**Hand-over after the customer visit**

The customer builds small assembly cells that load bushings, pins and lens rings into fixtures. Their two-jaw grippers leave round parts off centre. They need a small pneumatic three-jaw centric gripper that holds a part from outside or in its bore. Expect 1,500 a year.

**Work**
- Hold 0.28 kg by friction. The customer makes the fingers, which reach up to 30 mm above the body and take one M3 screw each.
- Total grip at 6 bar: 55 N closing, 65 N opening. The line can reach 8 bar.
- Each jaw moves 3 mm, in no more than 0.03 s. The centre must repeat within 0.02 mm.

**Room**
- Grippers stand side by side. With the jaws open, nothing but fingers and fittings may leave a 36 mm circle.
- At most 45 mm high without fingers, and 90 g.

**Connections**
- Plate: three M3 cap screws, evenly spaced on a 23.5 mm circle, put in from the jaw side with heads sunk. Two 2 mm pins sit on the same circle, each 24 degrees before a screw. How the jaws are turned to this pattern is free.
- Air: M3 fittings with 3 mm studs on the side, or through the plate without hoses.
- Both end positions are sensed with the customer's round 4 x 22 mm magnetic switches. These have a side lead, sense 6 mm behind the tip and need 3 mT.

**Surroundings**
- Dry indoor cells, 5 to 80 °C, IP40. Greasing no more often than every 1.5 million cycles.
- The cells are guarded, so the part may drop if air is lost.

**Cost and shop**
- Aim for 150 euros to make.
- We are a precision turning and milling shop. Our grinding wheels can't get under overhangs, and assembly has no time to match parts in pairs.

# The design

**What a 30 mm finger does to a small jaw**

At 6 bar each jaw must give 18 N closing and 22 N opening. At 8 bar the drive chosen below gives it 30 and 33 N. The fingertip is 37.5 mm above the middle of the jaw's foot, so the guide sees 33 x 37.5 = 1.2 N·m. That moment, and the friction it causes, rules the design.

**Decisions**

1. **Jaws slide in plain T-slots.** Rolling guides would lose less force, but they put three bought precision units into a 150-euro product and need room for rails. Plain slots need no bought part. Each foot is 9.9 wide and 4.9 high in a slot of 10 x 5. Its wings bear over 8.6 mm closed, but only about 7.5 mm open, where the foot leaves the slot's mouth. The foot can't grow inward, because closed wings of neighbouring jaws are already 0.6 mm apart. With greased friction of 0.1, the guide takes 2 x 0.1 x 37.5 / 7.5 = 1.0 times the grip. Half the jaw's force is lost at the longest finger.

2. **A wedge hook drives all three jaws both ways.** A cone with return springs is simpler. But to close with 55 N the springs must put 110 N on the jaws, and of the piston's 144 N there only 34 would be left for opening, where 130 are needed. Bell cranks work both ways, but add three pivots whose play shifts the centre. So one piston moves a three-armed head. Each arm has a sloping T-rib in an oblique recess in the jaw: its back pushes the jaw out and its flanges pull it in.

3. **The slope is 38 degrees from the axis.** At 45 degrees a lift of 3.3 mm would do, but the ramp would pass on only tan(45° − 5.7°) = 0.82 of the piston's force. With 30 mm fingers that leaves 52 N closing and 57 N opening, 3 and 8 N too little. At 30 degrees the force would be ample, but the lift would grow to 5.7 mm and take 0.038 s. Cylinder and hook room would each gain another 1.5 mm, for about 45 mm in all, with almost nothing left for tolerance. At 38 degrees the lift is 4.2 mm. Of this, 0.13 goes to ramp play and 0.06 to guide play, so the jaw moves 4.01 x 0.78 = 3.1 mm.

4. **The bore is 18 mm.** The mounting holes set this: a 20 mm bore would leave 0.05 mm of wall beside them, and 18 leaves 1.05. With a 5 mm rod and 15 N allowed for seal drag, the piston gives 138 N up and 126 N down at 6 bar. The ramp passes on tan(52° − 5.7°) = 1.05.

| Grip, jaws fully open | 15 mm finger | 30 mm finger |
|---|---|---|
| Closing | 132 / 1.6 = 82 N | 132 / 2 = 66 N |
| Opening | 144 / 1.6 = 90 N | 144 / 2 = 72 N |

5. **The body splits in the middle.** One long body would need a bottom plug with its own seal and retainer. Instead the lower housing is a cup, and the upper housing closes it with a 3 mm spigot. At 8 bar the halves part with 254 x 0.8 = 204 N. The three M2 screws are unevenly spaced, to clear ports and switch slots, so the one at 120 degrees takes 0.46 of it: 94 N, or 45 MPa. Even a screw that yields at 450 MPa bears a preload of 400 N, which keeps the joint shut. A loose dowel only clocks the halves; the spigot centres them.

6. **The housings are 7075-T6, hard anodised.** They hold about 13.7 cm³: 38 g in aluminium, about 107 g in steel, which alone breaks the 90 g limit. The coat gives the slots a hard face.

7. **Jaws and hook are case-hardened 16MnCr5.** With the jaws open, flanges and lips overlap by 3.0 x 2.4 = 7.2 mm². Closing at 8 bar presses them with 102 N, or 14 MPa. No wheel reaches under lips or flanges, so they are lapped, and ramp and back are then ground to size from them. The 0.08 mm ramp play lets a jaw tilt in its guide, so that the guide carries the finger's moment and not the rib.

8. **The finger post is 6 wide and 4 thick.** At the 3.1 mm cross hole, 33 N x 26 mm gives about 125 MPa. The hole's notch doubles that to 250, half of this steel's bending fatigue strength of about 500.

9. **The piston is brass and carries a ring magnet.** Brass leaves the field alone and doesn't gall in the anodised bore. A ring works at any angle, so the piston needs no clocking. Two C-slots run from the base to 1 mm under the top face. The switch can sense from 6 to 16.8 mm above the base, and the magnet's middle travels from 8.5 to 12.7.

10. **The mounting screws sit 48 degrees from the jaws.** Midway, at 60, their counterbores would cut into the switch slots.

11. **Air enters at the ends of the cylinder.** Side port A lies 4 mm above the base and opens the jaws; B lies at 14.9 mm and closes them. Each has a plugged M3 twin in the base. The riser from base port B meets its side port behind the full thread, where a plug can't shut it. At 150 mm/s, air passes the 1.2 mm airway at about 34 m/s.

**Making 1,500 a year**

Moulds for the jaws wouldn't save the grinding, so the main pieces are cut from bar.

- Cylinder housing: turned, drilled from both ends, ports cut from the side, tumbled, anodised, bore honed.
- Guide housing: turned, T-slots milled in one set-up, tumbled, anodised, rod bore honed. Slot play is 0.1 mm cut and 0.06 coated, so any jaw fits any slot.
- Jaw: milled from square bar, recess cut on an angle plate, hardened, lapped, ground, tumbled, blackened.
- Wedge hook: turned, ribs milled in one clamping on the rod so that they share its axis, hardened, ground between centres, flanges lapped, backs ground to size.
- Piston: turned, magnet groove milled, tumbled.
- Cover: laser-cut from 1.5 mm stainless 304, drilled and countersunk in a jig.
- Bought: screws, dowel, plugs, magnet and four nitrile O-rings, squeezed 17 to 21 per cent before coating. There are no cables inside; hoses and switch leads belong to the cell.

**Assembly and service**

1. Fit the rod seal and housing seal to the guide housing.
2. Grease the slots and slide in the jaws until they stand 2.5 mm proud.
3. Push the hook down from above. Its arms pass the jaws' shoulders by 0.3 mm, its flanges land on the lips, and it draws the jaws in.
4. Fit the cover and its three screws.
5. Bond the magnet into the piston, fit its seals, push it on the rod and tighten the piston screw.
6. Put dowel and plugs into the cylinder housing, push it over the piston and fit three screws from below.
7. Test for leaks, stroke, force and centring.

All screws come out with hand tools for regreasing.

**Check against the brief**

- Closing 55 N: by the sum above, met, with 66 N at a 30 mm finger. To be tested.
- Opening 65 N: by the same sum, met, with 72 N at a 30 mm finger. To be tested.
- 0.28 kg: met. 66 N x 0.1 = 6.6 N against a weight of 2.7 N, which leaves little for fast moves with smooth fingers: 3.9 / 0.28 = 14 m/s² upward. The customer's acceleration is still to be asked.
- 8 bar: met in the sections worked above, with at most 94 N on a housing screw that bears 400 N of preload, and 250 of 500 MPa in the jaw post; leak test to follow.
- Stroke 3 mm: met, 3.1.
- 0.03 s: 4.2 / 150 = 0.028 s, which is tight; to be tested with the customer's valve and hoses.
- Centre within 0.02 mm: not shown, to be tested. The fingertips tilt by far more, so it holds only if each jaw repeats its own tilt at every grip. If one doesn't, the guide play must shrink.
- 36 mm circle: met, 32.6 with jaws open. Height 45 mm: met, 41.85. Mass 90 g: met, about 76.
- Plate pattern, sunk heads, finger screw, M3 fittings and hose-free air: met, with three holes on 23.5 mm, pins 24 degrees before two of them, counterbores 4 deep for 3 mm heads, a 3.1 mm hole in each post, 3.8 mm of thread for the 3 mm studs, and both ports in the base.
- Switches: they fit and cover both ends; the field, estimated at 4 mT, is to be tested.
- 5 to 80 °C: seals and magnet suit it; grease to be tested.
- IP40: to be tested. The widest gap into the drive, between the cover's edge and the shoulder of an open jaw, is about 0.9 mm, close to the 1 mm allowed.
- Greasing: planned every 2 million cycles, to be tested.
- 150 euros: not costed, which must be done before release. Plain slides, unpaired jaws, bar stock and standard seals serve it.

Weak spots:
- Guide play lets a 30 mm fingertip tilt by 0.06 / 7.5 x 37.5 = 0.3 mm as it takes load. This stays open until centring is shown.
- The slots have no wipers, and a dry jaw with a long finger can stick. If the grease doesn't last 1.5 million cycles on test, the guide housing needs wipers.
- Without air the gripper lets go.
- The switches slide in from the base, so changing one means unbolting the gripper.

design.py (build123d, millimetres) builds the pieces and their assembly, and ends with product, the parts list, where each made piece names the folder of its shop programs.

FILE: design.py
"""Pneumatic three-jaw centric gripper, size 30: a piston drives a wedge hook, whose three sloping T-ribs move the jaws."""

import math

from build123d import *


# Body. In each piece, jaw 1 lies along +X and angles count from it.
BODY_D = 30
CYLINDER_H = 18.9
GUIDE_H = 14.9
RIM = 0.25  # chamfer on the rims of both housings
LEAD = 0.3  # lead-in chamfer
JAWS = 3
JAW_PITCH = 360 / JAWS
FRONT = -90  # the way that jaw 1 points in the product
STROKE = 3  # of each jaw, clear of backlash
ANODISE_UM = 40  # half grows outward, so each coated face takes 0.02 from the plays below

# Mounting face, for the user's three ISO 4762 M3 screws from the top and two ISO 2338 2 mm pins in the base
BOLT_CIRCLE = 23.5
MOUNT_ANGLE = 48
MOUNT_CBORE_D = 5.7
MOUNT_D, MOUNT_CBORE_DEPTH = 3.4, 4
PIN_D, PIN_DEPTH, PIN_ANGLES = 2, 4.5, (144, 264)

# Joint of the two housings
SPIGOT_H, SPIGOT_PLAY = 3, 0.1  # 0.03 of play when coated and honed
TIE_CIRCLE, TIE_M, TIE_L = 24.2, 2, 16  # three housing screws
TIE_ANGLES = (JAW_PITCH, 2 * JAW_PITCH, 315)  # clear of ports and sensor slots; two end 1.3 under the rear grease reliefs
TIE_CLEAR_D, TIE_CBORE_D, TIE_CBORE_DEPTH, TIE_THREAD = 2.4, 4.2, 6.3, 5.2
DOWEL_D, DOWEL_L, DOWEL_OUT, DOWEL_ANGLE = 2.5, 6, 2, PIN_ANGLES[0]
DOWEL_HOLE_D = 2.6  # the spigot centres; the dowel only clocks, and lies captive between two blind holes
DOWEL_SEAT_DEPTH, DOWEL_HOLE_DEPTH = DOWEL_L - DOWEL_OUT, DOWEL_OUT + 0.4  # below and above the joint

# Cylinder
BORE_D, FLOOR = 18, 3.3
BORE_LEAD, BORE_LEAD_ANGLE = 0.7, 30  # ramp whose mouth is wider than the seals
ROD_D, ROD_PLAY = 5, 0.08  # 0.05 of play in the coated and honed bore
ROD_LEAD, ROD_LEAD_L = 0.4, 0.7  # ramp whose tip is narrower than the seals

# Air ports for M3 fittings, as (angle, height): A opens the jaws, B closes them
PORTS = {"A": (10, 4), "B": (-20, 14.9)}
PORT_M, PORT_EDGE, SPOT_D, SPOT_DEPTH = 3, 0.2, 6.5, 0.5
PORT_THREAD, PORT_DEPTH, AIRWAY_D = 3.8, 4.7, 1.2  # full thread for a fitting's 3 mm stud or a flush plug, and the tap's lead behind it
BASE_PORT_R = {"A": 6.5, "B": 11.3}  # hose-free M3 ports under the side ports
RISER_R = 10.7  # base port B's airway enters side port B behind the full thread, where no plug can shut it
BASE_THREAD, BASE_DEPTH = 4.2, 5
PLUG_L, PLUG_KEY, PLUG_SUNK = 3, 1.5, 0.2

# Two C-slots for the user's round 4 x 22 magnetic switches with a side lead, which sense 6 behind the tip. Each slides in from the base,
# tail first, and is clamped under the lips by its own screw; its lead leaves through the mouth.
SENSOR_ANGLES, SENSOR_R, SENSOR_D, SENSOR_MOUTH = (80, 200), 12.4, 4.2, 3
SENSOR_ROOF, SENSOR_CORNER = 1, 1.1  # the slots run over both housings and end under the top face

# O-rings as (bore, cord), and their grooves as (root diameter, width, distance from the piece's lower end)
PISTON_RING, PISTON_GROOVE = (15, 1.5), (15.5, 2, 2.5)
ROD_RING, ROD_GROOVE = (5, 1.5), (7.4, 2, 1.2)
SPIGOT_RING, SPIGOT_GROOVE = (16, 1), (16.4, 1.4, 0.7)
SOCKET_RING, SOCKET_GROOVE = (5, 1), (6.5, 1.4, 6.1)  # between piston and rod

# T-slots
NECK_W, NECK_H = 6.4, 5
FOOT_W, FOOT_H = 10, 5
RELIEF_W, RELIEF_DEPTH = 5.5, 0.2  # grease relief in the floor
SLOT_FLOOR = GUIDE_H - NECK_H - FOOT_H
GUIDE_PLAY = 0.1  # 0.06 in the coated slot, 0.03 to 0.09 with the scatter of milling, coat and grinding: any jaw fits any slot
WELL_D, POCKET_R, POCKET_CORNER, POCKET_DEPTH = 8, 10.3, 1.6, 2.2  # room for the wedge hook

# Cover and its DIN 965 M2 screws
COVER_D, COVER_SEAT_D = 16.8, 17.2
COVER_CIRCLE, COVER_M, COVER_SINK_D = 11.8, 2, 4.4
COVER_ANGLE = JAW_PITCH / 2
COVER_T, COVER_HOLE_D, COVER_SCREW_L, COVER_THREAD = 1.5, 2.4, 4, 4.4  # the screws end 1 above the jaws' wings
HEAD_D, CROSS_L, CROSS_W, CROSS_DEPTH, CROSS_TURN = 3.8, 2.3, 0.5, 1.1, 30

# Jaw: the post takes the user's finger and an M3 screw
POST_W, POST_T, POST_H = 6, 4, 8
POST_R = 8.7  # its inner face, closed: clear of the cover
POST_HOLE_D, POST_HOLE_DOWN = 3.1, 4.3
HOLE_EDGE_OUT, HOLE_EDGE_IN = 0.1, 0.25  # the hole's chamfers
POST_TOP_EDGE, POST_INNER_EDGE = 0.4, 0.5
WING_BEVEL = 0.9  # the wings' outer corners lie back so far
JAW_L, WING_LEAD = 10, 0.5  # the wings reach inward until those of two jaws nearly meet
SHOULDER_X, SHOULDER_H, SHOULDER_LEAD, POST_ROOT = 2.3, 8.1, 0.5, 0.5  # set back from the nose, so that the wedge can land on the lips
JAW_H = FOOT_H + NECK_H + POST_H
JAW_FOOT_W, JAW_FOOT_H = FOOT_W - GUIDE_PLAY, FOOT_H - GUIDE_PLAY
NOSE_R = POST_R + POST_T - JAW_L  # the jaw's inner end, closed

# Wedge hook and the jaws' oblique T-recesses
RAMP_ANGLE = 38  # from the axis
RAMP_X, RAMP_Z = 1, 4.8  # a point of the lips' working face, from the jaw's nose and sole
RECESS_W, RECESS_T, STEM_W, LIP_T = 6.2, 1.8, 3.4, 1.4
LIP_LEAD_X, LIP_LEAD_L, LIP_LEAD_ANGLE = 0.5, 1.5, 20  # the slot between the lips flares toward its mouth
RAMP_W, RAMP_SUNK = 3.3, 0.1  # the opening ramp is ground through that slot
RIB_W, WEB_W, BACK_W, FLANGE_T, HOOK_GROOVE = 5.8, 3.1, 2.8, 1.5, 1.7
# No wheel of the shop reaches under lips and flanges: they are lapped after hardening, and ramp and back are ground to size from them
RAMP_PLAY = 0.08  # lets a jaw tilt through its guide's play, so that the guide and not the rib bears the finger's moment
ARM_R, ARM_CORNER, WEDGE_H, WEDGE_CORNER, WEDGE_GAP = 9.5, 1, 5.8, 2.5, 0.3
UNDERCUT_D, UNDERCUT_W = 4.6, 0.8  # grinding relief on the rod
CENTRE_D, CENTRE_PILOT_D, CENTRE_DEPTH, ROD_CENTRE_D, CENTRE_ANGLE = 2.1, 1, 2.2, 3, 60  # the rod is ground between these centres
RIB_T = RECESS_T - RAMP_PLAY
LIFT = 4.2  # of the piston: the play of ramps and guides leaves 3.1 at the jaw
STAND_BACK = 4.8  # of the jaws at assembly: the arms' tips pass the shoulders by 0.3, and the flanges land 0.7 onto the lips
RATIO = round(math.tan(math.radians(RAMP_ANGLE)), 3)

# Piston, of brass: it leaves the magnet's field alone and doesn't gall in the anodised bore
PISTON_PLAY, PISTON_T = 0.2, 5.2  # 0.17 of play in the coated bore, so that the rod guides it
BOSS_H, HUB_D, HUB_H, SOCKET_DEPTH = 1.5, 8, 0.3, 3.5
CROWN_D = 16  # leaves port B free at the top of the stroke
PISTON_M, PISTON_SCREW_L, PISTON_HOLE_D, ROD_THREAD = 2.5, 6, 2.7, 4.8
SEAT_D, SEAT_DEPTH = 4.8, 3  # counterbore for the piston screw
MAGNET_D, MAGNET_BORE, MAGNET_T, MAGNET_PLAY = 12, 9, 1.2, 0.1  # a ring, so that the piston needs no clocking: 4 mT at the switches
MAGNET_GROOVE_D, MAGNET_SEAT_Z = 13.2, 5.8  # the ring's middle runs from 8.5 to 12.7 above the base
BOSS_D = MAGNET_BORE - MAGNET_PLAY
PISTON_H = CYLINDER_H - SPIGOT_H - FLOOR - LIFT
CROWN_Z = PISTON_H - HUB_H

# Heights above the base, jaws closed
TOP_Z = CYLINDER_H + GUIDE_H
JAW_Z = CYLINDER_H + SLOT_FLOOR + GUIDE_PLAY / 2
WEDGE_Z = CYLINDER_H + SLOT_FLOOR - POCKET_DEPTH + WEDGE_GAP
ROD_L = WEDGE_Z - (FLOOR + PISTON_H - SOCKET_DEPTH)

# Metric coarse threads and ISO 4762 heads as (diameter, height, key)
PITCH = {2: 0.4, 2.5: 0.45, 3: 0.5}
CAP_HEAD = {2: (3.8, 2, 1.5), 2.5: (4.5, 2.5, 2)}

UP = (Align.CENTER, Align.CENTER, Align.MIN)
DOWN = (Align.CENTER, Align.CENTER, Align.MAX)
OUTWARD = (Align.MIN, Align.CENTER)
FROM_BELOW = Rot(180, 0, 0)


def polar(radius, angle, z=0):
    return (radius * math.cos(math.radians(angle)), radius * math.sin(math.radians(angle)), z)


def thirds(first=0):
    return [first + k * JAW_PITCH for k in range(JAWS)]


def tap_drill(m):
    return m - PITCH[m]


def drilled_depth(m, thread):
    """A blind thread's core hole runs two pitches past it."""
    return thread + 2 * PITCH[m]


def port_plane(name):
    """A side port's spot face, with z pointing out of the body."""
    angle, height = PORTS[name]
    return Plane(origin=polar(BODY_D / 2 - SPOT_DEPTH, angle, height), z_dir=polar(1, angle))


def ramp_plane(x, z):
    """The hook's working plane: x runs down the slope, z points up and outward."""
    sin, cos = math.sin(math.radians(RAMP_ANGLE)), math.cos(math.radians(RAMP_ANGLE))
    return Plane(origin=(x, 0, z), x_dir=(sin, 0, -cos), z_dir=(cos, 0, sin))


JAW_RAMP = ramp_plane(RAMP_X, RAMP_Z)
WEDGE_RAMP = ramp_plane(NOSE_R + RAMP_X, JAW_Z + RAMP_Z - WEDGE_Z).offset(RAMP_PLAY / 2)


def mirrored(half):
    """A closed outline from its half on the +Y side."""
    return [(x, -y) for x, y in half] + half[::-1]


def slot_outline(width):
    """One level of a T-slot in plan, with the chamfers at its mouth."""
    mouth = math.sqrt((BODY_D / 2) ** 2 - (width / 2) ** 2) - LEAD
    return mirrored([(0, width / 2), (mouth, width / 2), (mouth + 1, width / 2 + 1), (BODY_D / 2 + 1, width / 2 + 1)])


def foot_outline(stock=0):
    """The jaw's foot in plan; stock is left on its flanks for grinding."""
    side, mitre = JAW_FOOT_W / 2, math.tan(math.radians(JAW_PITCH / 2))
    lead, bevel = WING_LEAD + stock / mitre, WING_BEVEL * (side + stock - RECESS_W / 2) / (side - RECESS_W / 2)
    return mirrored([(0, side - WING_LEAD * mitre), (lead, side + stock), (JAW_L - bevel, side + stock), (JAW_L, RECESS_W / 2)])


def neck_outline():
    return mirrored([(SHOULDER_X, POST_W / 2), (JAW_L, POST_W / 2)])


def post_outline():
    side, inner = POST_W / 2, JAW_L - POST_T
    return mirrored([(inner, side - POST_INNER_EDGE), (inner + POST_INNER_EDGE, side), (JAW_L, side)])


def stem_outline():
    """The slot between the lips, on their working plane."""
    side = STEM_W / 2
    return mirrored([(LIP_LEAD_X - LIP_LEAD_L, side + LIP_LEAD_L * math.tan(math.radians(LIP_LEAD_ANGLE))), (LIP_LEAD_X, side), (JAW_L, side)])


def arm_outline():
    side = RIB_W / 2
    return mirrored([(0, side), (ARM_R - ARM_CORNER, side), (ARM_R, side - ARM_CORNER)])


def around(radius, angles):
    """Places on a circle, each with its x pointing outward."""
    return [Rot(0, 0, a) * Pos(radius, 0) for a in angles]


def make_cylinder_housing():
    """The lower half: a cup with the bore, the air ports and the mounting face. Origin on the base."""
    r, bore = BODY_D / 2, BORE_D / 2
    flare = BORE_LEAD * math.tan(math.radians(BORE_LEAD_ANGLE))
    with BuildPart() as housing:
        with BuildSketch(Plane.XZ):
            Polygon((0, 0), (r - RIM, 0), (r, RIM), (r, CYLINDER_H - RIM), (r - RIM, CYLINDER_H), (bore + flare, CYLINDER_H),
                    (bore, CYLINDER_H - BORE_LEAD), (bore, FLOOR), (0, FLOOR), align=None)
        revolve(axis=Axis.Z)
        # Mounting holes, housing screws and locating holes
        with PolarLocations(BOLT_CIRCLE / 2, JAWS, MOUNT_ANGLE):
            Cylinder(MOUNT_D / 2, CYLINDER_H, align=UP, mode=Mode.SUBTRACT)
        with Locations(around(TIE_CIRCLE / 2, TIE_ANGLES)):
            Cylinder(TIE_CLEAR_D / 2, CYLINDER_H, align=UP, mode=Mode.SUBTRACT)
            Cylinder(TIE_CBORE_D / 2, TIE_CBORE_DEPTH, align=UP, mode=Mode.SUBTRACT)
        with Locations([Pos(polar(BOLT_CIRCLE / 2, a)) * FROM_BELOW for a in PIN_ANGLES]):
            CounterSinkHole(PIN_D / 2, PIN_D / 2 + LEAD, PIN_DEPTH, 90)
        with Locations(polar(BOLT_CIRCLE / 2, DOWEL_ANGLE, CYLINDER_H)):
            CounterSinkHole(DOWEL_HOLE_D / 2, DOWEL_HOLE_D / 2 + LEAD, DOWEL_SEAT_DEPTH, 90)
        # Side ports: spot face, countersunk thread, core hole and airway into the bore
        with Locations([port_plane(name) for name in PORTS]):
            Cylinder(SPOT_D / 2, 2 * SPOT_DEPTH, align=UP, mode=Mode.SUBTRACT)
            CounterSinkHole(PORT_M / 2, PORT_M / 2 + PORT_EDGE, PORT_THREAD, 90)
            Cylinder(tap_drill(PORT_M) / 2, PORT_DEPTH, align=DOWN, mode=Mode.SUBTRACT)
            Cylinder(AIRWAY_D / 2, r - bore, align=DOWN, mode=Mode.SUBTRACT)
        # Base ports: A goes through the floor, B rises in the wall to its side port
        with Locations(polar(BASE_PORT_R["A"], PORTS["A"][0])):
            Cylinder(PORT_M / 2, FLOOR, align=UP, mode=Mode.SUBTRACT)
        with Locations(polar(BASE_PORT_R["B"], PORTS["B"][0])):
            Cylinder(PORT_M / 2, BASE_THREAD, align=UP, mode=Mode.SUBTRACT)
            Cylinder(tap_drill(PORT_M) / 2, BASE_DEPTH, align=UP, mode=Mode.SUBTRACT)
        with Locations(polar(RISER_R, PORTS["B"][0])):
            Cylinder(AIRWAY_D / 2, PORTS["B"][1], align=UP, mode=Mode.SUBTRACT)
        # Sensor slots
        with BuildSketch():
            with Locations(around(SENSOR_R, SENSOR_ANGLES)):
                Circle(SENSOR_D / 2)
                Rectangle(SENSOR_D, SENSOR_MOUTH, align=OUTWARD)
        extrude(amount=CYLINDER_H, mode=Mode.SUBTRACT)
    return housing.part


def make_guide_housing():
    """The upper half: three T-slots, the rod's bore, and a spigot that closes the cylinder. Origin on the joint face."""
    r, spigot, rod, recess = BODY_D / 2, (BORE_D - SPIGOT_PLAY) / 2, ROD_D / 2, COVER_SEAT_D / 2
    well_z, seat_z = SLOT_FLOOR - POCKET_DEPTH, GUIDE_H - COVER_T
    with BuildPart() as housing:
        with BuildSketch(Plane.XZ):
            Polygon((rod + LEAD, -SPIGOT_H), (spigot - LEAD, -SPIGOT_H), (spigot, LEAD - SPIGOT_H), (spigot, 0), (r - RIM, 0), (r, RIM),
                    (r, GUIDE_H - RIM), (r - RIM, GUIDE_H), (recess, GUIDE_H), (recess, seat_z), (WELL_D / 2, seat_z), (WELL_D / 2, well_z),
                    (rod + LEAD, well_z), (rod, well_z - LEAD), (rod, LEAD - SPIGOT_H), align=None)
            root, width, up = SPIGOT_GROOVE
            with Locations((root / 2, up - SPIGOT_H)):
                Rectangle(spigot - root / 2, width, align=Align.MIN, mode=Mode.SUBTRACT)
            root, width, up = ROD_GROOVE
            with Locations((0, up - SPIGOT_H)):
                Rectangle(root / 2, width, align=Align.MIN, mode=Mode.SUBTRACT)
        revolve(axis=Axis.Z)
        # T-slots: neck, foot, grease relief, and the pocket for the wedge's arm
        for width, z, height in ((NECK_W, SLOT_FLOOR, FOOT_H + NECK_H), (FOOT_W, SLOT_FLOOR, FOOT_H)):
            with BuildSketch(Plane.XY.offset(z)):
                with PolarLocations(0, JAWS):
                    Polygon(*slot_outline(width), align=None)
            extrude(amount=height, mode=Mode.SUBTRACT)
        with BuildSketch(Plane.XY.offset(SLOT_FLOOR)):
            with PolarLocations(0, JAWS):
                Rectangle(r + 1, RELIEF_W, align=OUTWARD)
        extrude(amount=-RELIEF_DEPTH, mode=Mode.SUBTRACT)
        with BuildSketch(Plane.XY.offset(SLOT_FLOOR)):
            with PolarLocations(0, JAWS), Locations((-POCKET_CORNER, 0)):
                RectangleRounded(POCKET_R + POCKET_CORNER, NECK_W, POCKET_CORNER, align=OUTWARD)
        extrude(amount=-POCKET_DEPTH, mode=Mode.SUBTRACT)
        # Chamfers on the floor and roof of each mouth
        span, roof = 2 * math.degrees(math.asin(FOOT_W / BODY_D)), SLOT_FLOOR + FOOT_H
        for angle in thirds(-span / 2):
            with BuildSketch(Plane.XZ.rotated((0, 0, angle))):
                Polygon((r - RIM, SLOT_FLOOR), (r + RIM, SLOT_FLOOR - 2 * RIM), (r + RIM, roof + 2 * RIM), (r - RIM, roof), align=None)
            revolve(axis=Axis.Z, revolution_arc=span, mode=Mode.SUBTRACT)
        # The sensor slots run on, with their lips
        with Locations(around(SENSOR_R, SENSOR_ANGLES)):
            Cylinder(SENSOR_D / 2, GUIDE_H - SENSOR_ROOF, align=UP, mode=Mode.SUBTRACT)
        for angle in SENSOR_ANGLES:
            with BuildSketch(Plane.YZ.rotated((0, 0, angle)).offset(SENSOR_R)):
                with Locations((0, GUIDE_H - SENSOR_ROOF)):
                    RectangleRounded(SENSOR_MOUTH, GUIDE_H + SENSOR_CORNER, SENSOR_CORNER, align=(Align.CENTER, Align.MAX))
            extrude(amount=SENSOR_D, mode=Mode.SUBTRACT)
        # From the top: mounting holes and the cover's threads
        with Locations((0, 0, GUIDE_H)), PolarLocations(BOLT_CIRCLE / 2, JAWS, MOUNT_ANGLE):
            CounterBoreHole(MOUNT_D / 2, MOUNT_CBORE_D / 2, MOUNT_CBORE_DEPTH, GUIDE_H)
        with Locations((0, 0, seat_z)), PolarLocations(COVER_CIRCLE / 2, JAWS, COVER_ANGLE):
            Cylinder(COVER_M / 2, COVER_THREAD, align=DOWN, mode=Mode.SUBTRACT)
            Cylinder(tap_drill(COVER_M) / 2, drilled_depth(COVER_M, COVER_THREAD), align=DOWN, mode=Mode.SUBTRACT)
        # From the joint face: the housing screws' threads and the dowel's hole
        with Locations(around(TIE_CIRCLE / 2, TIE_ANGLES)):
            Cylinder(TIE_M / 2, TIE_THREAD, align=UP, mode=Mode.SUBTRACT)
            Cylinder(tap_drill(TIE_M) / 2, drilled_depth(TIE_M, TIE_THREAD), align=UP, mode=Mode.SUBTRACT)
        with Locations(Pos(polar(BOLT_CIRCLE / 2, DOWEL_ANGLE)) * FROM_BELOW):
            CounterSinkHole(DOWEL_HOLE_D / 2, DOWEL_HOLE_D / 2 + LEAD, DOWEL_HOLE_DEPTH, 90)
    return housing.part


def make_jaw():
    """T-foot, neck and finger post, with the oblique T-recess at the inner end. Origin under the nose."""
    with BuildPart() as jaw:
        with BuildSketch():
            Polygon(*foot_outline(), align=None)
        extrude(amount=JAW_FOOT_H)
        # Lead-ins above and below the nose, and along the outer end of the sole
        level = jaw.edges().filter_by(Plane.XY)
        chamfer(level.group_by(Axis.X)[0] + level.group_by(Axis.Z)[0].filter_by_position(Axis.X, JAW_L - WING_BEVEL, JAW_L), LEAD)
        for outline, top in ((neck_outline(), SHOULDER_H), (post_outline(), JAW_H)):
            with BuildSketch(Plane.XY.offset(JAW_FOOT_H)):
                Polygon(*outline, align=None)
            extrude(amount=top - JAW_FOOT_H)
        chamfer(jaw.faces().sort_by(Axis.Z)[-1].edges(), POST_TOP_EDGE)
        chamfer(jaw.edges().filter_by_position(Axis.Z, SHOULDER_H - 0.1, SHOULDER_H + 0.1).sort_by(Axis.X)[0], SHOULDER_LEAD)
        fillet(jaw.edges().filter_by(Plane.XY).filter_by_position(Axis.Z, SHOULDER_H - 0.1, SHOULDER_H + 0.1).filter_by_position(Axis.X, JAW_L - POST_T - 0.1, JAW_L), POST_ROOT)
        for x, way, edge in ((JAW_L, 1, HOLE_EDGE_OUT), (JAW_L - POST_T, -1, HOLE_EDGE_IN)):
            with Locations(Plane(origin=(x, 0, JAW_H - POST_HOLE_DOWN), z_dir=(way, 0, 0))):
                CounterSinkHole(POST_HOLE_D / 2, POST_HOLE_D / 2 + edge, POST_T, 90)
        # Recess: room for the rib, the opening ramp, the slot between the lips, and the channel under them
        with Locations(JAW_RAMP):
            Box(3 * JAW_L, RECESS_W, RECESS_T - RAMP_SUNK, align=UP, mode=Mode.SUBTRACT)
            Box(3 * JAW_L, RAMP_W, RECESS_T, align=UP, mode=Mode.SUBTRACT)
        with BuildSketch(JAW_RAMP):
            Polygon(*stem_outline(), align=None)
        extrude(amount=-LIP_T, mode=Mode.SUBTRACT)
        with Locations(JAW_RAMP.offset(-LIP_T)):
            Box(3 * JAW_L, RECESS_W, JAW_L, align=DOWN, mode=Mode.SUBTRACT)
    return jaw.part


def make_wedge_hook():
    """Three arms with sloping T-ribs on the piston rod. Origin under the head."""
    rod = (ROD_D - ROD_PLAY) / 2
    with BuildPart() as wedge:
        with BuildSketch() as star:
            with PolarLocations(0, JAWS):
                Polygon(*arm_outline(), align=None)
            fillet(star.vertices().sort_by_distance((0, 0, 0))[:JAWS], WEDGE_CORNER)
        extrude(amount=WEDGE_H)
        chamfer(wedge.faces().sort_by(Axis.Z)[0].edges(), LEAD)
        # Each arm: the raised back that opens the jaw, and two grooves whose roofs close it
        for angle in thirds():
            with Locations(Rot(0, 0, angle) * WEDGE_RAMP.location):
                with Locations((0, 0, RIB_T)):
                    Box(2 * ARM_R, RIB_W, WEDGE_H, align=UP, mode=Mode.SUBTRACT)
                with Locations((0, 0, FLANGE_T)), GridLocations(0, BACK_W + RIB_W, 1, 2):
                    Box(2 * ARM_R, RIB_W, WEDGE_H, align=UP, mode=Mode.SUBTRACT)
                with GridLocations(0, WEB_W + RIB_W, 1, 2):
                    Box(2 * ARM_R, RIB_W, HOOK_GROOVE, align=DOWN, mode=Mode.SUBTRACT)
        with BuildSketch(Plane.XZ):
            Polygon((0, -ROD_L), (rod - ROD_LEAD, -ROD_L), (rod, ROD_LEAD_L - ROD_L), (rod, -UNDERCUT_W), (UNDERCUT_D / 2, -UNDERCUT_W), (UNDERCUT_D / 2, 0), (0, 0), align=None)
        revolve(axis=Axis.Z)
        # The piston screw's thread, and a centre at each end
        with Locations(Pos(0, 0, -ROD_L) * FROM_BELOW):
            CounterSinkHole(PISTON_M / 2, ROD_CENTRE_D / 2, ROD_THREAD, CENTRE_ANGLE)
            Cylinder(tap_drill(PISTON_M) / 2, drilled_depth(PISTON_M, ROD_THREAD), align=DOWN, mode=Mode.SUBTRACT)
        with Locations((0, 0, WEDGE_H)):
            CounterSinkHole(CENTRE_PILOT_D / 2, CENTRE_D / 2, CENTRE_DEPTH, CENTRE_ANGLE)
    return wedge.part


def make_piston():
    """Its boss carries the ring magnet and stops on the cylinder's floor; its hub stops on the spigot. Origin under the boss."""
    r, top, socket = (BORE_D - PISTON_PLAY) / 2, BOSS_H + PISTON_T, ROD_D / 2
    with BuildPart() as piston:
        with BuildSketch(Plane.XZ):
            Polygon((SEAT_D / 2 + LEAD, 0), (BOSS_D / 2 - LEAD, 0), (BOSS_D / 2, LEAD), (BOSS_D / 2, MAGNET_SEAT_Z), (MAGNET_GROOVE_D / 2, MAGNET_SEAT_Z),
                    (MAGNET_GROOVE_D / 2, BOSS_H), (r - LEAD, BOSS_H), (r, BOSS_H + LEAD), (r, top - LEAD), (r - LEAD, top),
                    (CROWN_D / 2, top), (CROWN_D / 2, CROWN_Z), (HUB_D / 2, CROWN_Z), (HUB_D / 2, PISTON_H),
                    (socket + LEAD, PISTON_H), (socket, PISTON_H - LEAD), (socket, PISTON_H - SOCKET_DEPTH),
                    (PISTON_HOLE_D / 2, PISTON_H - SOCKET_DEPTH), (PISTON_HOLE_D / 2, SEAT_DEPTH), (SEAT_D / 2, SEAT_DEPTH), (SEAT_D / 2, LEAD), align=None)
            root, width, up = PISTON_GROOVE
            with Locations((root / 2, up)):
                Rectangle(r - root / 2, width, align=Align.MIN, mode=Mode.SUBTRACT)
            root, width, up = SOCKET_GROOVE
            with Locations((0, up)):
                Rectangle(root / 2, width, align=Align.MIN, mode=Mode.SUBTRACT)
        revolve(axis=Axis.Z)
    return piston.part


def make_cover():
    with BuildPart() as cover:
        Cylinder(COVER_D / 2, COVER_T, align=UP)
        with Locations((0, 0, COVER_T)), PolarLocations(COVER_CIRCLE / 2, JAWS, COVER_ANGLE):
            CounterSinkHole(COVER_HOLE_D / 2, COVER_SINK_D / 2, COVER_T, 90)
    return cover.part


def make_cover_screw():
    """DIN 965 countersunk screw with a cross recess. Origin on top of the head."""
    r, head, tip = COVER_M / 2, HEAD_D / 2, 0.6 * PITCH[COVER_M]
    with BuildPart() as screw:
        with BuildSketch(Plane.XZ):
            Polygon((0, -COVER_SCREW_L), (r - tip, -COVER_SCREW_L), (r, tip - COVER_SCREW_L), (r, r - COVER_SINK_D / 2),
                    (head, head - COVER_SINK_D / 2), (head, 0), (0, 0), align=None)
        revolve(axis=Axis.Z)
        for plane in (Plane.XZ, Plane.YZ):
            with BuildSketch(plane):
                Polygon((-CROSS_L / 2, 0), (-CROSS_W, -CROSS_DEPTH), (CROSS_W, -CROSS_DEPTH), (CROSS_L / 2, 0), align=None)
            extrude(amount=CROSS_W / 2, both=True, mode=Mode.SUBTRACT)
        Cone(CROSS_W / 2, 1.3 * CROSS_W, CROSS_DEPTH, align=DOWN, mode=Mode.SUBTRACT)
    return screw.part


def make_cap_screw(m, length):
    """ISO 4762. Origin under the head."""
    head_d, head_h, key = CAP_HEAD[m]
    with BuildPart() as screw:
        Cylinder(head_d / 2, head_h, align=UP)
        Cylinder(m / 2, length, align=DOWN)
        chamfer(screw.edges().sort_by(Axis.Z)[0], 0.6 * PITCH[m])
        with BuildSketch(Plane.XY.offset(head_h)):
            RegularPolygon(key / 2, 6, major_radius=False)
        extrude(amount=-0.55 * head_h, mode=Mode.SUBTRACT)
    return screw.part


def make_port_plug():
    """ISO 4026 set screw. Origin on its top face."""
    with BuildPart() as plug:
        Cylinder(PORT_M / 2, PLUG_L, align=DOWN)
        chamfer(plug.edges().sort_by(Axis.Z)[0], 0.7 * PITCH[PORT_M])
        with BuildSketch():
            RegularPolygon(PLUG_KEY / 2, 6, major_radius=False)
        extrude(amount=-0.4 * PLUG_L, mode=Mode.SUBTRACT)
    return plug.part


def make_dowel():
    with BuildPart() as dowel:
        Cylinder(DOWEL_D / 2, DOWEL_L, align=UP)
        chamfer(dowel.edges().filter_by(GeomType.CIRCLE), DOWEL_D / 10)
    return dowel.part


def make_magnet():
    with BuildPart() as magnet:
        Cylinder(MAGNET_D / 2, MAGNET_T, align=UP)
        Hole(MAGNET_BORE / 2)
        chamfer(magnet.edges().filter_by(GeomType.CIRCLE), MAGNET_T / 10)
    return magnet.part


def make_o_ring(bore, cord):
    with BuildPart() as ring:
        Torus((bore + cord) / 2, cord / 2)
    return ring.part


def at(radius, angle, z):
    """A place in the product, turned so that its x points outward."""
    return Rot(0, 0, FRONT + angle) * Pos(radius, 0, z)


def groove_middle(groove):
    return groove[2] + groove[1] / 2


if __name__ == "__main__":
    jaw, cover_screw, housing_screw = make_jaw(), make_cover_screw(), make_cap_screw(TIE_M, TIE_L)
    plug = make_port_plug()
    spigot_z = CYLINDER_H - SPIGOT_H
    assembly = Compound(children=[
        at(0, 0, 0) * make_cylinder_housing(),  # Cylinder housing-1
        at(0, 0, CYLINDER_H) * make_guide_housing(),  # Guide housing-1
        *[at(NOSE_R, a, JAW_Z) * jaw for a in thirds()],  # Jaw
        at(0, 0, WEDGE_Z) * make_wedge_hook(),  # Wedge hook-1
        at(0, 0, FLOOR) * make_piston(),  # Piston-1
        at(0, 0, TOP_Z - COVER_T) * make_cover(),  # Cover-1
        *[at(COVER_CIRCLE / 2, a, TOP_Z) * Rot(0, 0, CROSS_TURN) * cover_screw for a in thirds(COVER_ANGLE)],  # Cover screw
        *[at(TIE_CIRCLE / 2, a, TIE_CBORE_DEPTH) * FROM_BELOW * housing_screw for a in TIE_ANGLES],  # Housing screw
        at(BOLT_CIRCLE / 2, DOWEL_ANGLE, CYLINDER_H + DOWEL_OUT - DOWEL_L) * make_dowel(),  # Dowel-1
        at(0, 0, FLOOR + SEAT_DEPTH) * FROM_BELOW * make_cap_screw(PISTON_M, PISTON_SCREW_L),  # Piston screw-1
        at(0, 0, FLOOR + groove_middle(SOCKET_GROOVE)) * make_o_ring(*SOCKET_RING),  # Socket seal-1
        at(0, 0, FLOOR + groove_middle(PISTON_GROOVE)) * make_o_ring(*PISTON_RING),  # Piston seal-1
        at(0, 0, spigot_z + groove_middle(ROD_GROOVE)) * make_o_ring(*ROD_RING),  # Rod seal-1
        at(0, 0, spigot_z + groove_middle(SPIGOT_GROOVE)) * make_o_ring(*SPIGOT_RING),  # Housing seal-1
        at(0, 0, FLOOR + MAGNET_SEAT_Z - MAGNET_T) * make_magnet(),  # Magnet-1
        *[at(BASE_PORT_R[name], PORTS[name][0], PLUG_SUNK) * FROM_BELOW * plug for name in PORTS],  # Port plug
    ])

    def thread(m, start, end, male=False):
        return {"male": male, "d": m, "pitch": PITCH[m], "from": start, "to": end}

    def copies(piece, count=JAWS):
        return [f"{piece}-{k + 1}" for k in range(count)]

    jaw_ways = {k + 1: polar(1, FRONT + a) for k, a in enumerate(thirds())}
    up, down = (0, 0, 1), (0, 0, -1)
    bar, most_bar = 6, 8  # nominal and highest pressure
    opening, finger = 65, 30  # rated force of all jaws together, and the longest finger
    seal_drag = 15
    rated, peak = (round(math.pi / 4 * (BORE_D**2 - ROD_D**2) * p / 10 - seal_drag) for p in (bar, most_bar))  # closing, the weaker way
    rooms = {"A": polar((BOSS_D + BORE_D) / 4, FRONT + 180, FLOOR + BOSS_H / 2), "B": polar((HUB_D + BORE_D) / 4, FRONT + 180, spigot_z - LIFT / 2)}
    mouths = [(name, polar(BODY_D / 2 - SPOT_DEPTH - PORT_THREAD / 2, FRONT + angle, height)) for name, (angle, height) in PORTS.items()]
    mouths.append(("B", polar(BASE_PORT_R["B"], FRONT + PORTS["B"][0], BASE_THREAD)))  # behind the base port's plug
    anodised, blackened = "#5a5338 anodised aluminium", "blackened steel"

    product = {
        "name": "Pneumatic three-jaw centric gripper, size 30",
        "yearly": 1500,
        "pieces": {
            "Cylinder housing": {"folder": "cylinder_housing", "material": "aluminium 7075-T6", "finish": anodised},
            "Guide housing": {"folder": "guide_housing", "material": "aluminium 7075-T6", "finish": anodised},
            "Jaw": {"folder": "jaw", "material": "case-hardening steel 16MnCr5", "finish": blackened},
            "Wedge hook": {"folder": "wedge_hook", "material": "case-hardening steel 16MnCr5", "finish": "steel"},
            "Piston": {"folder": "piston", "material": "brass C360", "finish": "brass"},
            "Cover": {"folder": "cover", "material": "stainless steel 304", "finish": "stainless steel"},
            "Cover screw": {"bought": f"DIN 965 M{COVER_M}x{COVER_SCREW_L} countersunk screw, cross recess", "material": "stainless steel 304", "finish": "stainless steel", "grams": 0.14,
                            "threads": [thread(COVER_M, (0, 0, (COVER_M - COVER_SINK_D) / 2), (0, 0, -COVER_SCREW_L), male=True)]},
            "Housing screw": {"bought": f"ISO4762 M{TIE_M}x{TIE_L}"},
            "Dowel": {"bought": f"ISO2338 {DOWEL_D}x{DOWEL_L}"},
            "Piston screw": {"bought": f"ISO4762 M{PISTON_M}x{PISTON_SCREW_L}"},
            "Socket seal": {"bought": "ORING {}x{}".format(*SOCKET_RING), "material": "rubber NBR"},
            "Piston seal": {"bought": "ORING {}x{}".format(*PISTON_RING), "material": "rubber NBR"},
            "Rod seal": {"bought": "ORING {}x{}".format(*ROD_RING), "material": "rubber NBR"},
            "Housing seal": {"bought": "ORING {}x{}".format(*SPIGOT_RING), "material": "rubber NBR"},
            "Magnet": {"bought": f"ring magnet {MAGNET_D} x {MAGNET_BORE} x {MAGNET_T}, NdFeB N42SH, axially magnetised", "material": "neodymium", "finish": "chrome", "grams": 0.44},
            "Port plug": {"bought": f"ISO4026 M{PORT_M}x{PLUG_L}"},
        },
        "bodies": {
            "housing": ["Cylinder housing-1", "Guide housing-1"],
            "piston": ["Piston-1", "Wedge hook-1", "Piston screw-1", "Socket seal-1", "Piston seal-1", "Magnet-1"],
            **{f"jaw {k}": [f"Jaw-{k}"] for k in jaw_ways},
        },
        "joins": [
            ["Magnet-1", "Piston-1", "glue"],
            # Plugs are set in thread sealant and screws in removable thread locker; all come out with hand tools
            *[[copy, "Cylinder housing-1", "glue"] for copy in copies("Port plug", 2)],
            *[[copy, "Guide housing-1", "glue"] for copy in copies("Cover screw") + copies("Housing screw")],
            ["Piston screw-1", "Wedge hook-1", "glue"],
        ],
        "joints": [
            {"name": "piston", "type": "slide", "on": "housing", "moves": "piston", "at": (0, 0, CYLINDER_H), "axis": up, "range": [0, LIFT]},
            *[{"name": f"jaw {k}", "type": "slide", "on": "housing", "moves": f"jaw {k}", "at": polar(NOSE_R + JAW_L / 2, FRONT + a, JAW_Z + JAW_FOOT_H / 2),
               "axis": jaw_ways[k], "range": [0, LIFT * RATIO]} for k, a in zip(jaw_ways, thirds())],
        ],
        # Each rib drives its jaw both ways; 0.10 of the jaw's range is lost as backlash on reversal
        "couples": [{"follows": f"jaw {k}", "drive": "piston", "ratio": RATIO, "between": [f"Jaw-{k}", "Wedge hook-1"]} for k in jaw_ways],
        "stops": [
            {"joint": "piston", "at": 0, "between": ["Piston-1", "Cylinder housing-1"]},
            {"joint": "piston", "at": LIFT, "between": ["Piston-1", "Guide housing-1"]},
        ],
        "drives": [{"joint": "piston", "by": ["Cylinder housing-1", "Piston-1"], "rated": rated, "peak": peak, "speed": 150}],
        "tools": [{"on": "Jaw-1", "at": polar(POST_R, FRONT, JAW_Z + JAW_H - POST_HOLE_DOWN), "payload_kg": 0.28}],
        # Supply: filtered air, 2 to 8 bar, from the user's 5/2 valve. Port A feeds the room under the piston and port B the room above it.
        # Nothing is electric: hoses and magnetic switches are the user's, and end at the ports and the sensor slots.
        "cables": [],
        "order": [
            # Slots, ramps and lips get NLGI 2 lithium grease with MoS2; bores, rod and O-rings NLGI 1 pneumatic grease. Both are renewed every 2 million cycles.
            {"put": ["Guide housing-1"]},
            # O-rings are folded into inside grooves and stretched over outside ones
            {"put": ["Rod seal-1"], "from": down, "travel": 8},
            {"put": ["Housing seal-1"], "from": down, "travel": 8},
            *[{"put": [f"Jaw-{k}"], "from": way, "travel": 14} for k, way in jaw_ways.items()],
            # The jaws wait 2.5 proud of the body, with 6.5 of their length in the guides. Only the wedge is pushed: its flanges land on the lips and draw the jaws in.
            {"put": ["Wedge hook-1"], "from": up, "travel": 32, "aside": {f"Jaw-{k}": [STAND_BACK * v for v in way] for k, way in jaw_ways.items()}},
            {"put": ["Cover-1"], "from": up, "travel": 12},
            {"put": copies("Cover screw"), "from": up, "travel": 15},
            {"group": "piston", "steps": [
                {"put": ["Piston-1"]},
                {"put": ["Magnet-1"], "from": down, "travel": 6},
                {"put": ["Socket seal-1"], "from": up, "travel": 6},
                {"put": ["Piston seal-1"], "from": down, "travel": 8}]},
            {"put": ["@piston"], "from": down, "travel": 8},
            {"put": ["Piston screw-1"], "from": down, "travel": 14},
            {"group": "cylinder", "steps": [
                {"put": ["Cylinder housing-1"]},
                {"put": ["Dowel-1"], "from": up, "travel": 8},
                {"put": copies("Port plug", 2), "from": down, "travel": 6}]},
            {"put": ["@cylinder"], "from": down, "travel": 20},
            {"put": copies("Housing screw"), "from": down, "travel": 25},
        ],
        "show": [{"move": {"piston": lift}, "seconds": 1} for lift in (LIFT, 0, LIFT, LIFT / 3, LIFT, 0)],
        "spec": {
            "size": [BODY_D, BODY_D, TOP_Z + POST_H],
            "grams": 80,
            "ip": 40,
            "mates": [["Cylinder housing-1", f"M{PORT_M}"], ["Guide housing-1", f"PCD {BOLT_CIRCLE}"]],
            "work": [{"drive": "piston", "by": "fluid", "out": "jaw 1", "travel": STROKE, "newtons": opening, "rated": rated}],
            # What the drive gives each jaw, closing and opening, at the highest pressure and the tip of the longest finger
            "loads": [{"in": "Cylinder housing-1", "bar": most_bar},
                      *[{"on": f"Jaw-{k}", "newtons": force, "way": polar(sign, FRONT + a), "at": polar(POST_R, FRONT + a, TOP_Z + finger)}
                        for force, sign in ((30, 1), (33, -1)) for k, a in zip(jaw_ways, thirds())]],
            # Each port both fills and vents its room, so "out" is a point in that room and not a second mouth
            "flows": [{"of": "air", "bar": bar, "in": mouth, "out": rooms[name], "bore": 1} for name, mouth in mouths],
        },
    }
